Pilots who race small quadcopters with a video link build their own machines from a bare frame and parts they already own. They crash often, onto grass, gravel and concrete, and want to repair the machine at the field and fly the next heat. A specialist maker needs a racing quadcopter frame kit to sell through hobby dealers at a middle price. Dealers must be able to stock its spares singly.

The frame carries the builder's motors (up to 30,000 rpm), flight electronics, battery and forward camera. Bare circuit boards and radio aerials will sit in and against it, so it should neither short the boards nor shadow the aerials. The flight controller's sensors need protection from motor vibration, and the camera needs protection in a crash. A tail light and a buzzer help others to see the machine and its owner to find it. It flies outdoors in dust and damp.

| Item | Target or limit |
|---|---|
| Volume | 1,500 kits a year |
| Motor spacing | 235 mm on the diagonal |
| Propellers | 5 in (127 mm), at least 25 mm between discs |
| Motor mounting | four M3 screws, on 16 mm or 16/19 mm circles |
| Thrust | 12 N per motor |
| Battery | 0.2 kg, 20 N in a 10 g turn; two straps up to 16 mm wide |
| Electronics | 30.5 × 30.5 mm, M3; 12 mm of height |
| Camera | 19 mm wide and high, M2 side threads, up to 10 mm deep behind them; set at 15 to 50° up |
| Mass with a 6 g camera | 120 g at most |
| Height without motors and battery | 35 mm at most |
| Light and buzzer supply | 5 V |
| Replacing a broken motor support | at most 4 frame screws |

---

**Where the rotors go**

The 235 mm diagonal and the 127 mm propellers fix most of the plan. I run four straight arms out from a narrow body, each 88.5 mm from its inner screw to the motor axis and swept 35° from the cross axis. That puts the front motors 169 mm apart, the rear ones 173 mm, and front to rear 161 mm. The smallest gap between discs is 161 − 127 = 34 mm. A 45° sweep looks more natural, but with the same arms it brings the front motors to 149 mm and leaves 22 mm, under the limit. At 35° the discs also pass the deck with about 6 mm to spare.

The first real choice is one cut piece for floor and arms, or separate arms. One piece saves screws and joints, but a single broken arm then scraps the whole floor, and the floor must be as thick as the arms. I take separate arms, 6 mm thick, on a 3 mm floor. All four are the same piece, so a dealer stocks one spare.

**Which sheet**

The flat pieces can be carbon and epoxy or phenolic laminate. Carbon is far stiffer, about 55 GPa against 8, but it conducts and shadows aerials. The brief puts bare boards and aerials right against the frame, so I choose phenolic laminate and pay for it in stiffness.

At 12 N the moment at the arm's outer screw, 70.5 mm from the motor, is 846 N·mm. The section there is 9 mm wide less a 3.2 mm hole, and 6 mm thick, so the stress is about 25 MPa. The floor works harder: across the holes for the electronics' dampers 17 mm of width is left, and two motors 65 mm away give at most 24 × 65 / (17 × 3² / 6) = 61 MPa on average. The holes raise that about 1.7 times at their edges, to the 100 MPa or so that the laminate stands. The arm's hole about doubles its 25 MPa, so its static strength is not the problem. Deflection is: 12 × 70.5³ / (3 × 8,000 × 162) = 1.1 mm beyond the screw, where carbon would give 0.16 mm; the floor's own bending adds to it. With a 30 g motor on its end the arm rings at 100 Hz or less by the same stiffness. A 4 mm arm would bend more than three times as far, so 6 mm is the least I accept. I keep a carbon lay-up written down for the same outlines, in case flight tests reject the phenolic arms.

At 1,500 kits a year blanking dies are hard to justify, and dealers will ask for changes. Routing the sheet needs only a program and lets me bevel the arms' edges.

**Holding an arm with two screws**

Each arm has an M3 screw at its root and another 18 mm out. Full thrust pulls the outer one with 12 × 88.5 / 18 = 59 N, little beside the 1.7 kN that 1 N·m of tightening gives. The outer screw enters from above into a press nut under the floor. Loose nuts would be lost in the grass, so all four sit in a 2 mm nut holder, a ring with a leg under each arm. The nuts' tips stand 0.8 mm into the floor and guide it on.

The root screw comes up from below through holder, floor and arm into an aluminium upright standing on the arm's root. With both screws out the arm slides outward, while the upright stays on its own foot screw and deck screw. The electronics are not touched.

**Deck height and uprights**

The lower board rests on dampers that stand 3.2 mm above the floor. Add 12 mm of electronics and about 1.5 mm for a strap under the deck, and I need 16.7 mm. I set 17.5 mm clear. Standoffs of 25 mm would take the deck's screw heads to 35.3 mm, over the height limit.

Plain round standoffs would carry the deck but not guard a camera or take its screws. I use shaped uprights instead: two cheeks at the front that form the camera cage, and two identical brackets at the rear. They are milled from 7075-T6 bar and black anodised; this volume does not pay for a casting die. They are 5 mm thick because M3 threads run into their edges. That leaves 1 mm beside each thread, and 4 mm bar would leave half of that. Toes and steps on the uprights stand 0.3 mm off the ends of floor and deck, and back up the screws if a hole crushes in a crash.

**Camera tilt**

The cage is 19.1 mm wide inside. An M2 screw on each side is both pivot and clamp: it pulls a 2 mm web onto the camera's side. A 6 g camera whose centre lies 3 mm off the pivot asks for about 0.002 N·m in a 10 g turn. Even 50 N of clamp a side gives 2 × 50 × 0.2 × 1.7 mm = 0.034 N·m. The screw heads sit in a 3 mm recess, out of the way of the ground.

As the deepest case allowed swings, its lower rear corner is about 1.0 mm below the floor's top face when it passes the floor's front edge, so the nose has a rebate 1.2 mm deep. The corner's lowest point, 1.3 mm down, comes ahead of the floor.

The lens's rim swings about the pivot on a radius of √(9.3² + 5.4²) = 10.8 mm. Cheeks 22.6 mm high with a straight front edge would leave it up to 0.5 mm above them at tilts over about 39°, and its lower rim a few tenths ahead of them from a little over 30°, so concrete could strike the lens first. I therefore make the cheeks 24.5 mm high and round their noses at 12 mm about the pivot, which takes them 1.2 mm past the rim at every setting. The price is 1.7 g, and edges that stand 2.7 mm ahead of the lens's face, where a wide lens may see them.

**Deck, dampers and tail light**

The deck is 2 mm thick on six screws. Taking the battery's 20 N at the middle of the 59.5 mm span, the moment is 298 N·mm. The slots leave 22 mm of width there, which gives about 20 MPa and under 0.8 mm of sag. Recesses in its sides hold the two straps. The rear one passes through the open brackets.

Four silicone dampers snap into the floor on the 30.5 mm pattern and grip the M3 stack screws. The light and buzzer share an FR4 board, 22 × 20.5 mm, flat on the floor between the rear brackets, on two M2 screws. There it leaves the deck's underside free. The builder supplies the leads to board and camera; motor wires lie along the arms.

**Building it**

The nuts go into the holder. The floor, with its two M2 nuts and four dampers, goes on top. Arms and outer screws follow from above. The camera is screwed between the cheeks, and this cage stands on the front roots; the brackets stand on the rear ones. Root and foot screws come from below, then the light board, then the deck. Everything else is bought: 18 M3 button heads, four M2 pan heads and six press nuts.

**Check against the brief**

- Volume: routing, milling and moulding suit 1,500 a year. Price: not costed.
- Motor spacing: met, 235 mm. Disc gap: met, 34 mm at the closest pair.
- Motor mounting: met; radial slots cover 16 to 19 mm.
- Thrust, 12 N: met for the arm's static strength, about 50 MPa against 100. Not shown for the floor, which has no reserve at its damper holes: the deck's share of the load must be worked out, or the floor made thicker. Fatigue is still to be worked out for both. The nut seats in the holder, at 1,700 N / 13 mm² = 130 MPa from tightening, are to be tested. Stiffness is the main weak spot. At least 1.1 mm of deflection and 100 Hz or less, which the motors cross by 6,000 rpm on their way to 30,000, may upset the flight controller, and I would not release phenolic arms for racing before a flight test.
- Battery, 20 N: met by calculation. Straps: met; the narrower recess has over 17 mm of straight edge.
- Electronics: met clear of the straps, with 14.3 mm above the dampers. Not shown under a strap of estimated thickness: about 12.8 mm, and just 12 mm when the deck sags in a 10 g turn. The uprights must grow to give reserve; the height limit has room.
- Camera fit and tilt: met from 15 to 50°, with about 0.2 mm under the deepest case, of which play in the pivot holes can take 0.1 mm. Grip in a crash: to be tested. Guarding the lens: met against flat ground from 15 to 50°, by 1.2 mm; a stone can still come between the cheeks. Whether their edges show in the picture: to be tested.
- Mass: 106 g budgeted with camera, so met; to be weighed.
- Height: met, 31.2 mm at the top of the cheeks.
- 5 V light and buzzer: about 55 mA estimated, to be tested.
- Arm change: met, two screws, one from above and one from below. Single spares: met; arms, plates, uprights and light board are separate pieces, each held by screws.
- Bare boards: the laminate insulates them. Aerials near the metal uprights, vibration, dust, damp and crash life: to be tested.

Some smaller weaknesses stay open. The deck's 10.4 × 14.3 mm opening passes the battery lead but not a common 60 A plug, so the plug is soldered on afterwards or the lead leaves at the side. Only about 1.5 mm of floor remains outside each damper seat and foot screw, and must be widened if crashes tear it. Screw and nut heads stand out under the floor, where they will scrape. A worn socket would spoil the arm change, so they need a guard, which isn't in the model yet.

design.py (build123d, millimetres) builds the pieces and their assembly, and ends with product, the parts list, where each made piece names the folder of its shop programs. Its other words: bodies: what moves as one, the first standing still; joins: how the copies of a body hold; joints: a tree, each at 0 in the pose drawn; holds_by: the pair that keeps a setting, or hand, or load; order: each copy with the way it comes from, and how far; show: about six seconds of the product at work; part_of: the larger machine; carries: the load of its use; yearly: how many are made in a year; spec: the ratings, loads, sizes and flows of such a product; tools: tool points with their payload.

FILE: design.py
"""235 mm frame kit for a 5-inch FPV quadcopter, with a 19 mm camera in its cage. X across, the nose toward -Y."""
import math

from build123d import *


# Standard faces
STACK = 30.5  # flight controller pattern, 30.5 x 30.5 for M3
MOTOR_PATTERN = (16, 19)  # 22xx and 23xx motors, 16 x 16 and 16 x 19 for M3
CAMERA_W = 19  # micro FPV camera, M2 side threads
M3, M3_PITCH, M3_CLEAR = 3, 0.5, 3.2
M2, M2_PITCH, M2_CLEAR = 2, 0.4, 2.2
BUTTON_D, BUTTON_H, BUTTON_RIM, BUTTON_TOP, BUTTON_KEY, BUTTON_SOCKET = 5.7, 1.65, 0.25, 2.6, 2, 1.1  # ISO 7380 M3
PAN_D, PAN_H, PAN_CROSS = 4, 1.6, (2, 0.5, 0.9)  # ISO 7045 M2
DECK_SCREW_L, ROOT_SCREW_L = 6, 16  # 4 and 5 deep in the same post, their tips 2.5 apart
ARM_SCREW_L, FOOT_SCREW_L, TAIL_SCREW_L = 12, 8, 8  # 3.8, 5 and 6 deep in their threads
PAN_SCREW_L = 6  # 4 deep in the camera and in the board's nuts

# Thicknesses and levels
ARM_T, BOTTOM_T, TOP_T, HOLDER_T, UPRIGHT_T, BOARD_T = 6, 3, 2, 2, 5, 1.6
DECK_H = 17.5  # clear height between the plates
BEVEL, LEAD_IN = 0.5, 0.3
MOUTH_D = 3.2  # countersink of an M3 tapped hole
CORNER_R = 1.1  # smallest inside corner of the uprights
TOE_H, TOE_PLAY = 2.5, 0.3  # the uprights' toes, steps and lips stand this far off the plates' ends
HOLDER_Z = BUTTON_H
BOTTOM_Z = HOLDER_Z + HOLDER_T
FLOOR_Z = BOTTOM_Z + BOTTOM_T
DECK_Z = FLOOR_Z + DECK_H

# Layout: each arm runs out from a root screw that stands under a deck screw
CAGE_GAP = CAMERA_W + 0.1  # the camera slides in, and its screws draw the cheeks onto its lugs
FRONT_ROOT = ((CAGE_GAP + UPRIGHT_T) / 2, -29.5)
REAR_ROOT = (14, 30)
SWEEP = 35
ARM_L = 88.5  # root screw to motor axis
ARM_SCREW_AT = 18  # root screw to outer screw
TIE_HOLES, TIE_HOLE_D = (33, 40), 2

# Arm; the pad's corners (along, across, radius) count from the motor axis
ARM_W, ROOT_W, ROOT_R, TAPER_R = 9, 8.4, 4, 200
PAD = [(-15, ARM_W / 2, 16), (-6, 12, 2.8), (1, 7.6, 7), (11.8, 14.3, 2.8), (15.3, 10.2, 2.8)]
FORK = (8, 0, 3)
SHAFT_RELIEF_D = 6

# Cage cheek: corners (rearward, up, radius) from the root screw's axis at the bottom plate's face; the nose is rounded about the pivot, 1.2 past the lens's rim
CHEEK_H, CHEEK_STEP, CHEEK_TOE, CHEEK_FOOT = 24.5, -3.2, -19.5, -16.1
CHEEK = [(3, ARM_T, 0), (2.2, 12, 25), (3, DECK_H, 0), (CHEEK_STEP, DECK_H, 0), (CHEEK_STEP, 19.6, 0), (-5.2, CHEEK_H, 0),
         (-32.47, CHEEK_H, 12), (-35.1, 5.3, 4.5), (-20.4, -TOE_H, 0), (CHEEK_TOE, -TOE_H, 0), (CHEEK_TOE, 0, 0), (-13.3, 0, 0), (-13.3, 4.2, 2), (-8.5, ARM_T, 4)]
BRACE, RAMP_TOP, RAMP_END = (-5.8, 16.8, 1.2), (-13, 8.4, 18), (-21.5, 1.7, 1.5)
POST_WALL = [(-2.5, 13.6, 2), (-2.5, 9.4, 1.2)]
RECESS = [BRACE, *POST_WALL, RAMP_TOP, RAMP_END, (-27.3, 4.6, 1.2), (-27.3, 8.8, 2.5), (-31, 11, 1.2), (-28.2, 20, 2), (-11, 20, 1.5), (-8.2, 16.8, 1.5)]
WEB_T = 2
PIVOT = (-22, 12.5)
WEB_EDGE = [(-25, 7.2, 1.2), (-18.4, 12.4, 2.2), (-21.2, 15.2, 2.2), (-26.4, 13.6, 1.1), (-25.4, 17.1, 1.1), (-16, 17.3, 20)]
WEB_ENDS = (0.8, 0.4)  # where the web leaves the ramp and meets the brace, as shares of their lengths
MOUNT_HOLES = [(-29.8, 7.2), (-6.7, 19.5)]  # tapped M3 for accessories, and empty

# Rear bracket, in the same way
TAIL_SCREW, BRACKET_LIP, BRACKET_TOE, BRACKET_FOOT = 30.3, 33.6, 23.8, 20.4
LIP_H = DECK_H + TOP_T  # flush with the deck
BRACKET = [(-2.6, ARM_T, 0), (3, ARM_T, 0), (4.2, 7.9, 1.2), (17.7, 4.2, 1.5), (17.7, 0, 0), (BRACKET_TOE, 0, 0), (BRACKET_TOE, -TOE_H, 0), (25.7, -TOE_H, 0),
           (26.7, 4.4, 6), (35.5, 16.6, 0), (35.5, LIP_H, 0), (BRACKET_LIP, LIP_H, 0), (BRACKET_LIP, DECK_H, 0), (27.3, DECK_H, 0), (27.3, 13.6, 1.5),
           (21.3, 6, 1.2), (2.6, 11.4, 1.2), (2.6, DECK_H, 0), (-2.6, DECK_H, 0)]

# Bottom plate: the corners (x, y, radius) of its left half, nose to tail
NOSE_Y, TAIL_Y = FRONT_ROOT[1] + CHEEK_TOE + TOE_PLAY, REAR_ROOT[1] + BRACKET_TOE - TOE_PLAY
WAIST = 18.5
BOTTOM = [(6, -44, 3), (9, NOSE_Y, 1.2), (15.4, NOSE_Y, 1.5), (15.4, -42.3, 2.5), (30.3, -46.3, 3), (33, -37, 3), (WAIST, -21, 30),
          (WAIST, 21, 30), (34.2, 38.5, 3), (31, 46.8, 3), (17, 44, 2.5), (17, TAIL_Y, 1.5), (10.5, TAIL_Y, 1.5), (7, 51.5, 3)]
SIDE_WINDOW = [(2.4, 0, 2), (10, -7.2, 1.8), (10, 7.2, 1.8)]
END_WINDOW = [(0, 3.6, 1.5), (7, 17, 1.5), (-7, 17, 1.5)]
DAMPER_SEAT_D = 4.5
NOSE_REBATE, NOSE_REBATE_T = [(CAGE_GAP / 2, NOSE_Y - 2, 1.5), (CAGE_GAP / 2, -43, 1.5)], 1.2  # a cased camera, 10 deep behind its screws, swings through it

# Top plate, in the same way
DECK_FRONT_Y, DECK_REAR_Y = FRONT_ROOT[1] + CHEEK_STEP + TOE_PLAY, REAR_ROOT[1] + BRACKET_LIP - TOE_PLAY
DECK_W, STRAP_W = 19, 17.6  # half widths, at the ears and in the strap recesses
SCALLOP = [(11, DECK_REAR_Y, 1), (3.6, 58.7, 5)]
TOP = [(2.8, -28.3, 3), (7.2, DECK_FRONT_Y, 1.5), (15, DECK_FRONT_Y, 2), (15.2, -28.3, 2), (DECK_W, -23, 2), (DECK_W, -11.4, 2), (STRAP_W, -9.2, 2),
       (STRAP_W, 12.6, 2), (DECK_W, 15.2, 2), (DECK_W, 31.2, 2), (STRAP_W, 33.7, 2), (STRAP_W, 52.6, 2), (DECK_W, 55, 2), (DECK_W, 62.5, 6),
       (18.4, 65.7, 0.7), (16.9, 65.7, 0.7), (16.9, DECK_REAR_Y, 0.8), *SCALLOP]
VENT, VENT_PITCH = [(2, -17.2, 0.8), (10, -11.8, 0.8), (10, -7.4, 0.8), (2, -12.8, 0.8)], 9.6
LEAD_OPENING = [(5.2, 8.5, 4.5), (5.2, 22.8, 3)]
TIE_SLOT, TIE_SLOT_X, TIE_SLOT_Y, TIE_SLOT_PITCH = (4.4, 2), 9, 43, 8

HOLDER_LEG_W = ARM_W  # 2.4 of wall round each seat
HOLDER_RAIL = [(10.8, 22, 4), (10.8, 12, 4), (14.2, 7.5, 4)]
HOLDER_OPENING = [(7, 25, 3), (7, 10.8, 4), (10.2, 6.4, 3)]

# Hexagon press nuts for laminate, M3 and M2 in one body; a 6 mm spanner holds the head
NUT_AF, NUT_HEAD_T, NUT_SHANK_L = 6, 1.2, 2.8
NUT_KNURL_D = 4.25  # the shank is drawn plain; its knurl stands to 4.45
NUT_SEAT_D = 4.2  # the knurl cuts its own splines through the whole sheet
NUT_PILOT_D = 4.7  # the arm nuts' tips stand up into the bottom plate and guide it on

# Stack damper
DAMPER_D, DAMPER_FLANGE, DAMPER_CROWN_D, DAMPER_CROWN, DAMPER_BORE, DAMPER_R = 7.8, 1.8, 6, 1.4, 2.5, 0.6

# LED and buzzer board: flat on the bottom plate's tail, between the brackets, so that the deck's underside is free for straps and ties
BOARD_W = 11  # half width, 0.5 inside the brackets
BOARD_FRONT_Y, BOARD_SHOULDER_Y, BOARD_REAR_Y = 30.5, 36.5, 51
BOARD_TONGUE = (-9, 2.2)  # carries the socket, between the arms' roots
BOARD = [(BOARD_TONGUE[0], BOARD_FRONT_Y, 1), (BOARD_TONGUE[1], BOARD_FRONT_Y, 1), (BOARD_TONGUE[1], BOARD_SHOULDER_Y, 1), (BOARD_W, BOARD_SHOULDER_Y, 1.5),
         (BOARD_W, BOARD_REAR_Y, 1), (-BOARD_W, BOARD_REAR_Y, 1), (-BOARD_W, BOARD_SHOULDER_Y + 2, 2), (BOARD_TONGUE[0], BOARD_SHOULDER_Y, 2)]
BOARD_SCREW = (8.5, 42.4)  # one on each side of the buzzer

# Camera: along its lens from the pivot
TILT = 45
CASE, CASE_Z, CASE_R, CASE_EDGE = (16, 14.5), (-2.2, 1), 1.5, 0.6
LUG_W, LUG_THREAD = 4.6, 4.5
COLLAR_D, COLLAR_Z = 13, 2.2
CASE_RIB, CASE_RIB_Z = (18.4, 2.4), 1.7  # from the collar to each corner
LENS_THREAD_D, LENS_D, LENS_Z, GLASS_D, GLASS_SEAT, GLASS_RISE = 8, 11.4, (5.6, 9.3), 9.2, 8.3, 0.9
LENS_STOPS = [(5.6, 7.8), (2.6, 7)]  # rings behind the glass: diameter and floor
LOCK_RING_D, LOCK_RING_Z, LOCK_RING_FLUTES, FLUTE_D = 12, 4.8, 24, 0.7
CAMERA_BOARD, CAMERA_BOARD_T, CAMERA_BOARD_GAP = 17, 1, 2.2
CHIP, CHIP_PITCH, CHIP_COUNT, CHIP_Y = (1, 0.6, 0.5), 1.8, 8, 7.9  # a row along the sensor board's upper and lower edges
HEADER, HEADER_Y = (13, 2), 6.5
SOCKET, SOCKET_AT, SOCKET_WALL = (10, 3.2, 4.4), (3, 6.7), 0.5


def rounded(corners):
    """A face from corners (x, y, radius)."""
    points, spans = [Vector(x, y) for x, y, _ in corners], []
    for k, (_, _, r) in enumerate(corners):
        here = points[k]
        back, on = (points[k - 1] - here).normalized(), (points[(k + 1) % len(points)] - here).normalized()
        half = math.radians(back.get_angle(on)) / 2
        spans.append((here + back * r / math.tan(half), here + (back + on).normalized() * r * (1 / math.sin(half) - 1), here + on * r / math.tan(half)))
    edges = []
    for (start, middle, end), following, (_, _, r) in zip(spans, spans[1:] + spans[:1], corners):
        if r:
            edges.append(Edge.make_three_point_arc(start, middle, end))
        if (following[0] - end).length > 1e-6:
            edges.append(Edge.make_line(end, following[0]))
    face = Face(Wire(edges))
    return face if face.normal_at().Z > 0 else -face


def both_sides(half):
    """The corners of a left half, and those of the right."""
    return half + [(-x, y, r) for x, y, r in reversed(half)]


def pairs(*places):
    """Each place on the left, and on the right."""
    return [(side * x, y) for x, y in places for side in (1, -1)]


def between(a, b, share, r):
    """A corner on the line from a to b."""
    return (a[0] + (b[0] - a[0]) * share, a[1] + (b[1] - a[1]) * share, r)


def on_arm(root, along, across=0):
    """A place on a left arm; across counts toward the waist."""
    end, c, s = math.copysign(1, root[1]), math.cos(math.radians(SWEEP)), math.sin(math.radians(SWEEP))
    return (root[0] + along * c + across * s, root[1] + end * (along * s - across * c))


def relief(x, y, way):
    """The centre of a cutter's relief that frees the square corner at x, y; way points into the open."""
    return (x + CORNER_R * math.cos(math.radians(way)), y + CORNER_R * math.sin(math.radians(way)))


def on_edge(x, y, way):
    """The mouth of a hole in an upright's edge, facing up (1) or down (-1)."""
    return Location((x, y, UPRIGHT_T / 2), (-90 * way, 0, 0))


def from_below(places):
    """The mouths of holes in a plate's underside."""
    return [Location((x, y, 0), (180, 0, 0)) for x, y in places]


ROOTS = pairs(FRONT_ROOT, REAR_ROOT)
NUTS = pairs(on_arm(FRONT_ROOT, ARM_SCREW_AT), on_arm(REAR_ROOT, ARM_SCREW_AT))
MOTORS = pairs(on_arm(FRONT_ROOT, ARM_L), on_arm(REAR_ROOT, ARM_L))
FEET = pairs((FRONT_ROOT[0], FRONT_ROOT[1] + CHEEK_FOOT), (REAR_ROOT[0], REAR_ROOT[1] + BRACKET_FOOT))
TAILS = pairs((REAR_ROOT[0], REAR_ROOT[1] + TAIL_SCREW))
BOARD_SCREWS = pairs(BOARD_SCREW)
DAMPERS = pairs((STACK / 2, -STACK / 2), (STACK / 2, STACK / 2))
TIES = pairs((TIE_HOLES[0] / 2, -TIE_HOLES[1] / 2), (TIE_HOLES[0] / 2, TIE_HOLES[1] / 2))
WINDOW = [*POST_WALL, RAMP_TOP, between(RAMP_TOP, RAMP_END, WEB_ENDS[0], 1.2), *WEB_EDGE, between(BRACE, POST_WALL[0], WEB_ENDS[1], 2)]


def make_arm():
    """Origin on the root screw, the motor toward +X."""
    side = [(-ROOT_W / 2, ROOT_W / 2, ROOT_R), (ARM_SCREW_AT, ARM_W / 2, TAPER_R), *[(ARM_L + x, y, r) for x, y, r in PAD]]
    near, far = (size / 2 for size in MOTOR_PATTERN)
    with BuildPart() as arm:
        with BuildSketch():
            add(rounded([*side, (ARM_L + FORK[0], *FORK[1:]), *[(x, -y, r) for x, y, r in reversed(side)]]))
        extrude(amount=ARM_T)
        chamfer(arm.edges().filter_by(Plane.XY), BEVEL)
        with BuildSketch():
            with Locations((0, 0), (ARM_SCREW_AT, 0)):
                Circle(M3_CLEAR / 2)
            with Locations((ARM_L, 0)):
                Circle(SHAFT_RELIEF_D / 2)
                with PolarLocations((near + far) / 2, 4, 45):
                    SlotCenterToCenter(far - near, M3_CLEAR)
        extrude(amount=ARM_T, mode=Mode.SUBTRACT)
    return arm.part


def make_bottom_plate():
    with BuildPart() as plate:
        with BuildSketch():
            add(rounded(both_sides(BOTTOM)))
            with PolarLocations(0, 2):
                add(rounded(SIDE_WINDOW), mode=Mode.SUBTRACT)
                add(rounded(END_WINDOW), mode=Mode.SUBTRACT)
        extrude(amount=BOTTOM_T)
        with BuildSketch(Plane.XY.offset(BOTTOM_T)):
            add(rounded(both_sides(NOSE_REBATE)))
        extrude(amount=-NOSE_REBATE_T, mode=Mode.SUBTRACT)
        for places, d in ((ROOTS + FEET, M3_CLEAR), (NUTS, NUT_PILOT_D), (TIES, TIE_HOLE_D)):
            with Locations(*places):
                Hole(d / 2)
        with Locations(*[(x, y, BOTTOM_T) for x, y in DAMPERS]):
            CounterSinkHole(DAMPER_SEAT_D / 2, DAMPER_SEAT_D / 2 + LEAD_IN, counter_sink_angle=90)
        with Locations(*from_below(BOARD_SCREWS)):
            CounterSinkHole(NUT_SEAT_D / 2, NUT_SEAT_D / 2 + LEAD_IN, counter_sink_angle=90)
    return plate.part


def make_top_plate():
    with BuildPart() as plate:
        with BuildSketch():
            add(rounded(both_sides(TOP)))
            add(rounded(both_sides(LEAD_OPENING)), mode=Mode.SUBTRACT)
            with Locations((0, 0), (0, VENT_PITCH)):
                add(rounded(VENT), mode=Mode.SUBTRACT)
                add(rounded([(-x, y, r) for x, y, r in VENT]), mode=Mode.SUBTRACT)
            with Locations((0, TIE_SLOT_Y)), GridLocations(2 * TIE_SLOT_X, TIE_SLOT_PITCH, 2, 3):
                SlotOverall(*TIE_SLOT, rotation=90, mode=Mode.SUBTRACT)
        extrude(amount=TOP_T)
        for places, d in ((ROOTS + TAILS, M3_CLEAR), (TIES, TIE_HOLE_D)):
            with Locations(*places):
                Hole(d / 2)
    return plate.part


def make_nut_holder():
    # A ring that passes inside the dampers, with a leg under each arm
    half, tip = HOLDER_LEG_W / 2, ARM_SCREW_AT + HOLDER_LEG_W / 2

    def leg(root):
        return [(*on_arm(root, 0, -half), 5), (*on_arm(root, tip, -half), half), (*on_arm(root, tip, half), half), (*on_arm(root, 0, half), 5)]

    def both_ends(rear):
        return [(x, -y, r) for x, y, r in rear] + rear[::-1]

    with BuildPart() as holder:
        with BuildSketch():
            add(rounded(both_sides(leg(FRONT_ROOT) + both_ends(HOLDER_RAIL) + leg(REAR_ROOT)[::-1])))
            add(rounded(both_sides(both_ends(HOLDER_OPENING))), mode=Mode.SUBTRACT)
        extrude(amount=HOLDER_T)
        chamfer(holder.faces().sort_by(Axis.Z)[0].outer_wire().edges(), BEVEL)
        with Locations(*ROOTS):
            Hole(M3_CLEAR / 2)
        with Locations(*from_below(NUTS)):
            CounterSinkHole(NUT_SEAT_D / 2, NUT_SEAT_D / 2 + LEAD_IN, counter_sink_angle=90)
    return holder.part


def make_left_cheek():
    """Lies on its inner face, the recess for the camera screw upward."""
    with BuildPart() as cheek:
        with BuildSketch():
            add(rounded(CHEEK))
            with Locations(relief(CHEEK_STEP, DECK_H, 45), relief(CHEEK_TOE, 0, -45)):
                Circle(CORNER_R, mode=Mode.SUBTRACT)
            add(rounded(WINDOW), mode=Mode.SUBTRACT)
        extrude(amount=UPRIGHT_T)
        with BuildSketch(Plane.XY.offset(WEB_T)):
            add(rounded(RECESS))
        extrude(amount=UPRIGHT_T, mode=Mode.SUBTRACT)
        levels = cheek.edges().filter_by(Plane.XY).group_by(Axis.Z)
        chamfer(levels[0] + levels[-1], BEVEL)
        with Locations(PIVOT):
            Hole(M2_CLEAR / 2)
        with Locations(*[(x, y, UPRIGHT_T) for x, y in MOUNT_HOLES], on_edge(0, ARM_T, -1), on_edge(0, DECK_H, 1), on_edge(CHEEK_FOOT, 0, -1)):
            CounterSinkHole(M3 / 2, MOUTH_D / 2, RAMP_TOP[1], 90)
    return cheek.part


def make_right_cheek():
    with BuildPart() as cheek:
        add(make_left_cheek())
        mirror(about=Plane.YZ, mode=Mode.REPLACE)
    return cheek.part


def make_rear_bracket():
    """The same piece on both sides."""
    with BuildPart() as bracket:
        with BuildSketch():
            add(rounded(BRACKET))
            with Locations(relief(BRACKET_LIP, DECK_H, 150), relief(BRACKET_TOE, 0, -135)):
                Circle(CORNER_R, mode=Mode.SUBTRACT)
        extrude(amount=UPRIGHT_T)
        chamfer(bracket.edges().filter_by(Plane.XY), BEVEL)
        # The foot's hole runs out through the rail, to give the tap room
        with Locations(on_edge(0, ARM_T, -1), on_edge(0, DECK_H, 1), on_edge(BRACKET_FOOT, 0, -1), on_edge(TAIL_SCREW, DECK_H, 1)):
            CounterSinkHole(M3 / 2, MOUTH_D / 2, DECK_H - ARM_T, 90)
    return bracket.part


def make_damper():
    """Origin at the plate's underside; the bore grips an M3 stack screw."""
    bore, neck, rim, crown = DAMPER_BORE / 2, DAMPER_SEAT_D / 2, DAMPER_D / 2, DAMPER_CROWN_D / 2
    shoulder = BOTTOM_T + DAMPER_FLANGE
    with BuildPart() as damper:
        with BuildSketch(Plane.XZ):
            add(rounded([(bore, -DAMPER_FLANGE, 0), (rim, -DAMPER_FLANGE, 2 * DAMPER_R), (rim, 0, DAMPER_R / 2), (neck, 0, 0), (neck, BOTTOM_T, 0),
                         (rim, BOTTOM_T, DAMPER_R / 2), (rim, shoulder, DAMPER_R), (crown, shoulder, 0), (crown, shoulder + DAMPER_CROWN, DAMPER_R),
                         (bore, shoulder + DAMPER_CROWN, 0)]))
        revolve(axis=Axis.Z)
    return damper.part


def make_led_board():
    # Its parts stand on +Z, and its LEDs shine toward +Y
    with BuildPart() as board:
        with BuildSketch():
            add(rounded(BOARD))
        extrude(amount=BOARD_T)
        with Locations(*BOARD_SCREWS):
            Hole(M2_CLEAR / 2)
    return board.part


def make_press_nut(thread):
    """Origin on the head's bearing face, the shank toward +Z."""
    with BuildPart() as nut:
        Cylinder(NUT_KNURL_D / 2, NUT_SHANK_L, align=(Align.CENTER, Align.CENTER, Align.MIN))
        chamfer(nut.edges().sort_by(Axis.Z)[-1], LEAD_IN)
        with BuildSketch():
            RegularPolygon(NUT_AF / 2, 6, major_radius=False)
        extrude(amount=-NUT_HEAD_T)
        Hole(thread / 2)
    return nut.part


def make_button_screw(length):
    with BuildPart() as screw:
        with BuildSketch(Plane.XZ):
            with BuildLine():
                Polyline((BUTTON_TOP / 2, BUTTON_H), (0, BUTTON_H), (0, -length), (M3 / 2 - LEAD_IN, -length), (M3 / 2, LEAD_IN - length), (M3 / 2, 0),
                         (BUTTON_D / 2, 0), (BUTTON_D / 2, BUTTON_RIM))
                RadiusArc((BUTTON_D / 2, BUTTON_RIM), (BUTTON_TOP / 2, BUTTON_H), -M3)
            make_face()
        revolve(axis=Axis.Z)
        with BuildSketch(Plane.XY.offset(BUTTON_H)):
            RegularPolygon(BUTTON_KEY / 2, 6, major_radius=False)
        extrude(amount=-BUTTON_SOCKET, mode=Mode.SUBTRACT)
    return screw.part


def make_pan_screw():
    with BuildPart() as screw:
        Cylinder(PAN_D / 2, PAN_H, align=(Align.CENTER, Align.CENTER, Align.MIN))
        fillet(screw.edges().sort_by(Axis.Z)[-1], PAN_H / 2)
        Cylinder(M2 / 2, PAN_SCREW_L, align=(Align.CENTER, Align.CENTER, Align.MAX))
        chamfer(screw.edges().sort_by(Axis.Z)[0], M2_PITCH / 2)
        with BuildSketch(Plane.XY.offset(PAN_H)):
            for turn in (0, 90):
                Rectangle(*PAN_CROSS[:2], rotation=turn)
        extrude(amount=-PAN_CROSS[2], mode=Mode.SUBTRACT)
    return screw.part


def make_camera_case():
    """The camera's parts share an origin on the pivot; it looks along +Z."""
    with BuildPart() as case:
        with BuildSketch(Plane.XY.offset(CASE_Z[0])):
            RectangleRounded(*CASE, CASE_R)
        extrude(amount=CASE_Z[1] - CASE_Z[0])
        chamfer(case.edges().group_by(Axis.Z)[-1], CASE_EDGE)
        with BuildSketch():
            for side in (1, -1):
                SlotOverall(*CASE_RIB, rotation=side * math.degrees(math.atan2(CASE[1], CASE[0])))
        extrude(amount=CASE_RIB_Z)
        with BuildSketch(Plane.YZ):
            RectangleRounded(LUG_W, 2 * COLLAR_Z, CASE_EDGE)
        extrude(amount=CAMERA_W / 2, both=True)
        with BuildSketch():
            Circle(COLLAR_D / 2)
        extrude(amount=COLLAR_Z)
        Hole(LENS_THREAD_D / 2)
        with Locations(*[Location((side * CAMERA_W / 2, 0, 0), (0, side * 90, 0)) for side in (1, -1)]):
            Hole(M2 / 2, LUG_THREAD)
    return case.part


def make_camera_lens():
    with BuildPart() as lens:
        with BuildSketch(Plane.XY.offset(COLLAR_Z)):
            Circle(LOCK_RING_D / 2)
            with PolarLocations(LOCK_RING_D / 2, LOCK_RING_FLUTES):
                Circle(FLUTE_D / 2, mode=Mode.SUBTRACT)
        extrude(amount=LOCK_RING_Z - COLLAR_Z)
        with BuildSketch(Plane.XY.offset(LENS_Z[0])):
            Circle(LENS_D / 2)
        extrude(amount=LENS_Z[1] - LENS_Z[0])
        with BuildSketch():
            Circle(LENS_THREAD_D / 2)
        extrude(amount=LENS_Z[0])
        chamfer(lens.edges().sort_by(Axis.Z)[-1], LEAD_IN)
        with Locations((0, 0, LENS_Z[1])):
            for d, floor in [(GLASS_D, GLASS_SEAT), *LENS_STOPS]:
                Hole(d / 2, LENS_Z[1] - floor)
    return lens.part


def make_camera_glass():
    edge, crown = (GLASS_D / 2, GLASS_SEAT + LEAD_IN), (0, GLASS_SEAT + LEAD_IN + GLASS_RISE)
    with BuildPart() as glass:
        with BuildSketch(Plane.XZ):
            with BuildLine():
                Polyline(crown, (0, GLASS_SEAT), (GLASS_D / 2, GLASS_SEAT), edge)
                TangentArc(crown, edge, tangent=(1, 0))
            make_face()
        revolve(axis=Axis.Z)
    return glass.part


def make_camera_boards():
    """Sensor board and processor board, joined by two headers."""
    with BuildPart() as boards:
        with BuildSketch(*[Plane.XY.offset(CASE_Z[0] - k * (CAMERA_BOARD_T + CAMERA_BOARD_GAP)) for k in (0, 1)]):
            RectangleRounded(CAMERA_BOARD, CAMERA_BOARD, CASE_EDGE)
        extrude(amount=-CAMERA_BOARD_T)
        with BuildSketch(Plane.XY.offset(CASE_Z[0] - CAMERA_BOARD_T)):
            with Locations((0, HEADER_Y), (0, -HEADER_Y)):
                Rectangle(*HEADER)
        extrude(amount=-CAMERA_BOARD_GAP)
        with BuildSketch(Plane.XY.offset(CASE_Z[0])):
            with GridLocations(CHIP_PITCH, 2 * CHIP_Y, CHIP_COUNT, 2):
                Rectangle(*CHIP[:2])
        extrude(amount=CHIP[2])
    return boards.part


def make_camera_socket():
    """Six ways at 1.25 pitch: supply, ground, video, battery sense and menu."""
    back = CASE_Z[0] - 2 * CAMERA_BOARD_T - CAMERA_BOARD_GAP
    with BuildPart() as socket:
        with Locations((*SOCKET_AT, back)):
            Box(*SOCKET, align=(Align.CENTER, Align.CENTER, Align.MAX))
        with Locations((*SOCKET_AT, back - 2 * SOCKET_WALL)):
            Box(SOCKET[0] - 2 * SOCKET_WALL, SOCKET[1] - 2 * SOCKET_WALL, SOCKET[2], align=(Align.CENTER, Align.CENTER, Align.MAX), mode=Mode.SUBTRACT)
    return socket.part


def upright(x, y, side=1):
    """Stands a cheek or bracket on the bottom plate over the root screw at x, y; its upper face looks to that side."""
    return Location(Plane((x - side * UPRIGHT_T / 2, y, FLOOR_Z), x_dir=(0, side, 0), z_dir=(side, 0, 0)))


def heading(x, y):
    return math.copysign(SWEEP if x > 0 else 180 - SWEEP, y)


PIVOT_Y, PIVOT_Z = FRONT_ROOT[1] + PIVOT[0], FLOOR_Z + PIVOT[1]

if __name__ == "__main__":
    arm, bracket, damper, nut, board_nut = make_arm(), make_rear_bracket(), make_damper(), make_press_nut(M3), make_press_nut(M2)
    deck_screw, tail_screw, foot_screw, arm_screw, root_screw = map(make_button_screw, (DECK_SCREW_L, TAIL_SCREW_L, FOOT_SCREW_L, ARM_SCREW_L, ROOT_SCREW_L))
    camera_screw, board_screw = make_pan_screw(), make_pan_screw()
    camera = Location((0, PIVOT_Y, PIVOT_Z), (90 - TILT, 0, 0))
    assembly = Compound(children=[
        Location((0, 0, BOTTOM_Z)) * make_bottom_plate(),  # Bottom plate-1
        Location((0, 0, HOLDER_Z)) * make_nut_holder(),  # Nut holder-1
        *[Location((x, y, HOLDER_Z)) * nut for x, y in NUTS],  # Sunk nut
        *[Location((x, y, BOTTOM_Z)) * damper for x, y in DAMPERS],  # Damper
        *[Location((x, y, FLOOR_Z), (0, 0, heading(x, y))) * arm for x, y in ROOTS],  # Arm
        *[Location((x, y, FLOOR_Z + ARM_T)) * arm_screw for x, y in NUTS],  # Arm screw
        upright(*ROOTS[0]) * make_left_cheek(),  # Left cheek-1
        upright(*ROOTS[1], side=-1) * make_right_cheek(),  # Right cheek-1
        *[upright(x, y) * bracket for x, y in ROOTS[2:]],  # Rear bracket
        *[Location((x, y, HOLDER_Z), (180, 0, 0)) * root_screw for x, y in ROOTS],  # Root screw
        *[Location((x, y, BOTTOM_Z), (180, 0, 0)) * foot_screw for x, y in FEET],  # Foot screw
        Location((0, 0, FLOOR_Z)) * make_led_board(),  # LED board-1
        *[Location((x, y, BOTTOM_Z)) * board_nut for x, y in BOARD_SCREWS],  # Board nut
        *[Location((x, y, FLOOR_Z + BOARD_T)) * board_screw for x, y in BOARD_SCREWS],  # Board screw
        Location((0, 0, DECK_Z)) * make_top_plate(),  # Top plate-1
        *[Location((x, y, DECK_Z + TOP_T)) * deck_screw for x, y in ROOTS],  # Deck screw
        *[Location((x, y, DECK_Z + TOP_T)) * tail_screw for x, y in TAILS],  # Tail screw
        camera * make_camera_case(),  # Camera case-1
        camera * make_camera_lens(),  # Camera lens-1
        camera * make_camera_glass(),  # Camera glass-1
        camera * make_camera_boards(),  # Camera boards-1
        camera * make_camera_socket(),  # Camera socket-1
        *[Location((side * (CAGE_GAP / 2 + WEB_T), PIVOT_Y, PIVOT_Z), (0, side * 90, 0)) * camera_screw for side in (1, -1)],  # Camera screw
    ])


def copies(name, *numbers):
    return [f"{name}-{k}" for k in numbers or (1, 2, 3, 4)]


def press_nut(thread, pitch):
    return {"bought": f"hexagon press nut M{thread} for laminate, {NUT_AF} across flats, knurled shank {NUT_SHANK_L} long, stainless 304",
            "material": "stainless steel 304", "finish": "stainless steel",
            "threads": [{"male": False, "d": thread, "pitch": pitch, "from": [0, 0, NUT_SHANK_L], "to": [0, 0, -NUT_HEAD_T]}]}


UP, DOWN, LEFT, RIGHT = [0, 0, 1], [0, 0, -1], [1, 0, 0], [-1, 0, 0]
LAY_UP = "T300 carbon and epoxy, 3K plain weave faces on a 0/90 core, 0 along the piece"  # 55 GPa and 600 MPa in bending
CARBON = {"material": "phenolic laminate", "finish": "#3c3c41 plastic"}
ANODISED = {"material": "aluminium 7075-T6", "finish": "#1c1c20 anodised"}
BLACK_NICKEL = "#74747c steel"
CAMERA = "19 mm micro FPV camera, 5 to 36 V, 0.6 W"
CAMERA_PARTS = ["Camera case-1", "Camera lens-1", "Camera glass-1", "Camera boards-1", "Camera socket-1"]
THRUST_N = 12  # one 2306 motor at full throttle
BATTERY_KG, BATTERY_N = 0.2, 20  # a 4S 1800 mAh pack, and its load in a 10 g turn

# The kit is sold without motors, stack, battery or leads, so it has no drives and no cables. The camera is the buyer's too.
# The builder plugs a lead from the flight controller into each socket: the LED board takes 5 V, 55 mA, with the switched return
# of its self-driven buzzer on pin 1; the camera takes 5 V, 120 mA and gives video.
product = {
    "name": "235 mm FPV quadcopter frame",
    "yearly": 1500,
    "part_of": "FPV quadcopter",
    "pieces": {
        "Arm": {"folder": "arm", **CARBON},
        "Bottom plate": {"folder": "bottom_plate", **CARBON},
        "Top plate": {"folder": "top_plate", **CARBON},
        "Nut holder": {"folder": "nut_holder", **CARBON},
        "Left cheek": {"folder": "left_cheek", **ANODISED},
        "Right cheek": {"folder": "right_cheek", **ANODISED},
        "Rear bracket": {"folder": "rear_bracket", **ANODISED},
        "Damper": {"folder": "damper", "material": "silicone", "finish": "#d8282c rubber"},
        "LED board": {"folder": "led_board", "material": "FR4", "finish": "black plastic"},
        "Sunk nut": press_nut(M3, M3_PITCH),
        "Board nut": press_nut(M2, M2_PITCH),
        "Arm screw": {"bought": f"ISO7380 M3x{ARM_SCREW_L}", "finish": BLACK_NICKEL},
        "Root screw": {"bought": f"ISO7380 M3x{ROOT_SCREW_L}", "finish": BLACK_NICKEL},
        "Foot screw": {"bought": f"ISO7380 M3x{FOOT_SCREW_L}", "finish": BLACK_NICKEL},
        "Deck screw": {"bought": f"ISO7380 M3x{DECK_SCREW_L}", "finish": BLACK_NICKEL},
        "Tail screw": {"bought": f"ISO7380 M3x{TAIL_SCREW_L}", "finish": BLACK_NICKEL},
        "Camera screw": {"bought": f"ISO7045 M2x{PAN_SCREW_L}"},
        "Board screw": {"bought": f"ISO7045 M2x{PAN_SCREW_L}"},
        "Camera case": {"bought": CAMERA, "material": "ABS", "finish": "#d01c24 plastic", "grams": 1,
                        "threads": [{"male": False, "d": M2, "pitch": M2_PITCH, "from": [side * CAMERA_W / 2, 0, 0], "to": [side * (CAMERA_W / 2 - LUG_THREAD), 0, 0]}
                                    for side in (1, -1)]},
        "Camera lens": {"bought": CAMERA, "material": "aluminium 6061-T6", "finish": "black plastic", "grams": 2},
        "Camera glass": {"bought": CAMERA, "material": "glass", "finish": "#4a5068 glass", "grams": 0.2},
        "Camera boards": {"bought": CAMERA, "material": "FR4", "finish": "#2c2a26 plastic", "grams": 2.2},
        "Camera socket": {"bought": CAMERA, "material": "PA6", "finish": "white plastic", "grams": 0.2},
    },
    "bodies": {"frame": ["Bottom plate-1"], "camera": CAMERA_PARTS + copies("Camera screw", 1, 2)},
    "joins": [*[[nut, "Nut holder-1", "press"] for nut in copies("Sunk nut")], *[[nut, "Bottom plate-1", "press"] for nut in copies("Board nut", 1, 2)],
              *[[damper, "Bottom plate-1", "snap"] for damper in copies("Damper")]],
    # The camera is flown at 15 to 50 degrees up, and has no stop. Its two screws are slackened to set it.
    "joints": [{"name": "camera tilt", "type": "hinge", "on": "frame", "moves": "camera", "at": [0, PIVOT_Y, PIVOT_Z], "axis": RIGHT,
                "holds_by": ["Left cheek-1", "Camera case-1"]}],
    "order": [
        {"put": ["Nut holder-1"]},
        {"put": copies("Sunk nut"), "from": DOWN, "travel": 8},
        {"group": "floor", "steps": [
            {"put": ["Bottom plate-1"]},
            {"put": copies("Board nut", 1, 2), "from": DOWN, "travel": 8},
            {"put": copies("Damper"), "from": UP, "travel": 12}]},
        {"put": ["@floor"], "from": UP, "travel": 12},
        *[{"put": [copy], "from": UP, "travel": 20} for pair in zip(copies("Arm"), copies("Arm screw")) for copy in pair],
        {"group": "cage", "steps": [
            {"put": CAMERA_PARTS},
            {"put": ["Left cheek-1"], "from": LEFT, "travel": 15},
            {"put": ["Camera screw-1"], "from": LEFT, "travel": 15},
            {"put": ["Right cheek-1"], "from": RIGHT, "travel": 15},
            {"put": ["Camera screw-2"], "from": RIGHT, "travel": 15}]},
        {"put": ["@cage"], "from": UP, "travel": 30},
        {"put": copies("Root screw", 1, 2) + copies("Foot screw", 1, 2), "from": DOWN, "travel": 25},
        {"put": copies("Rear bracket", 1, 2), "from": UP, "travel": 30},
        {"put": copies("Root screw", 3, 4) + copies("Foot screw", 3, 4), "from": DOWN, "travel": 25},
        {"put": ["LED board-1"], "from": UP, "travel": 25},
        {"put": copies("Board screw", 1, 2), "from": UP, "travel": 25},
        {"put": ["Top plate-1"], "from": UP, "travel": 15},
        {"put": copies("Deck screw") + copies("Tail screw", 1, 2), "from": UP, "travel": 15},
    ],
    "show": [{"move": {"camera tilt": -TILT}, "seconds": 2}, {"move": {"camera tilt": 15}, "seconds": 2}, {"light": True, "seconds": 1},
             {"move": {"camera tilt": 0}, "seconds": 1}],
    "tools": [{"on": "Top plate-1", "at": [0, 0, DECK_Z + TOP_T], "payload_kg": BATTERY_KG}],
    "carries": [{"on": ["Top plate-1"], "newtons": BATTERY_N}],
    "spec": {"grams": 106,  # the kit's 100 g and a 6 g camera
             "volts": 5,
             "mates": [["Bottom plate-1", f"holes {STACK}"]],
             "loads": [{"on": arm, "newtons": THRUST_N, "way": UP, "at": [x, y, FLOOR_Z + ARM_T]} for arm, (x, y) in zip(copies("Arm"), MOTORS)]},
}
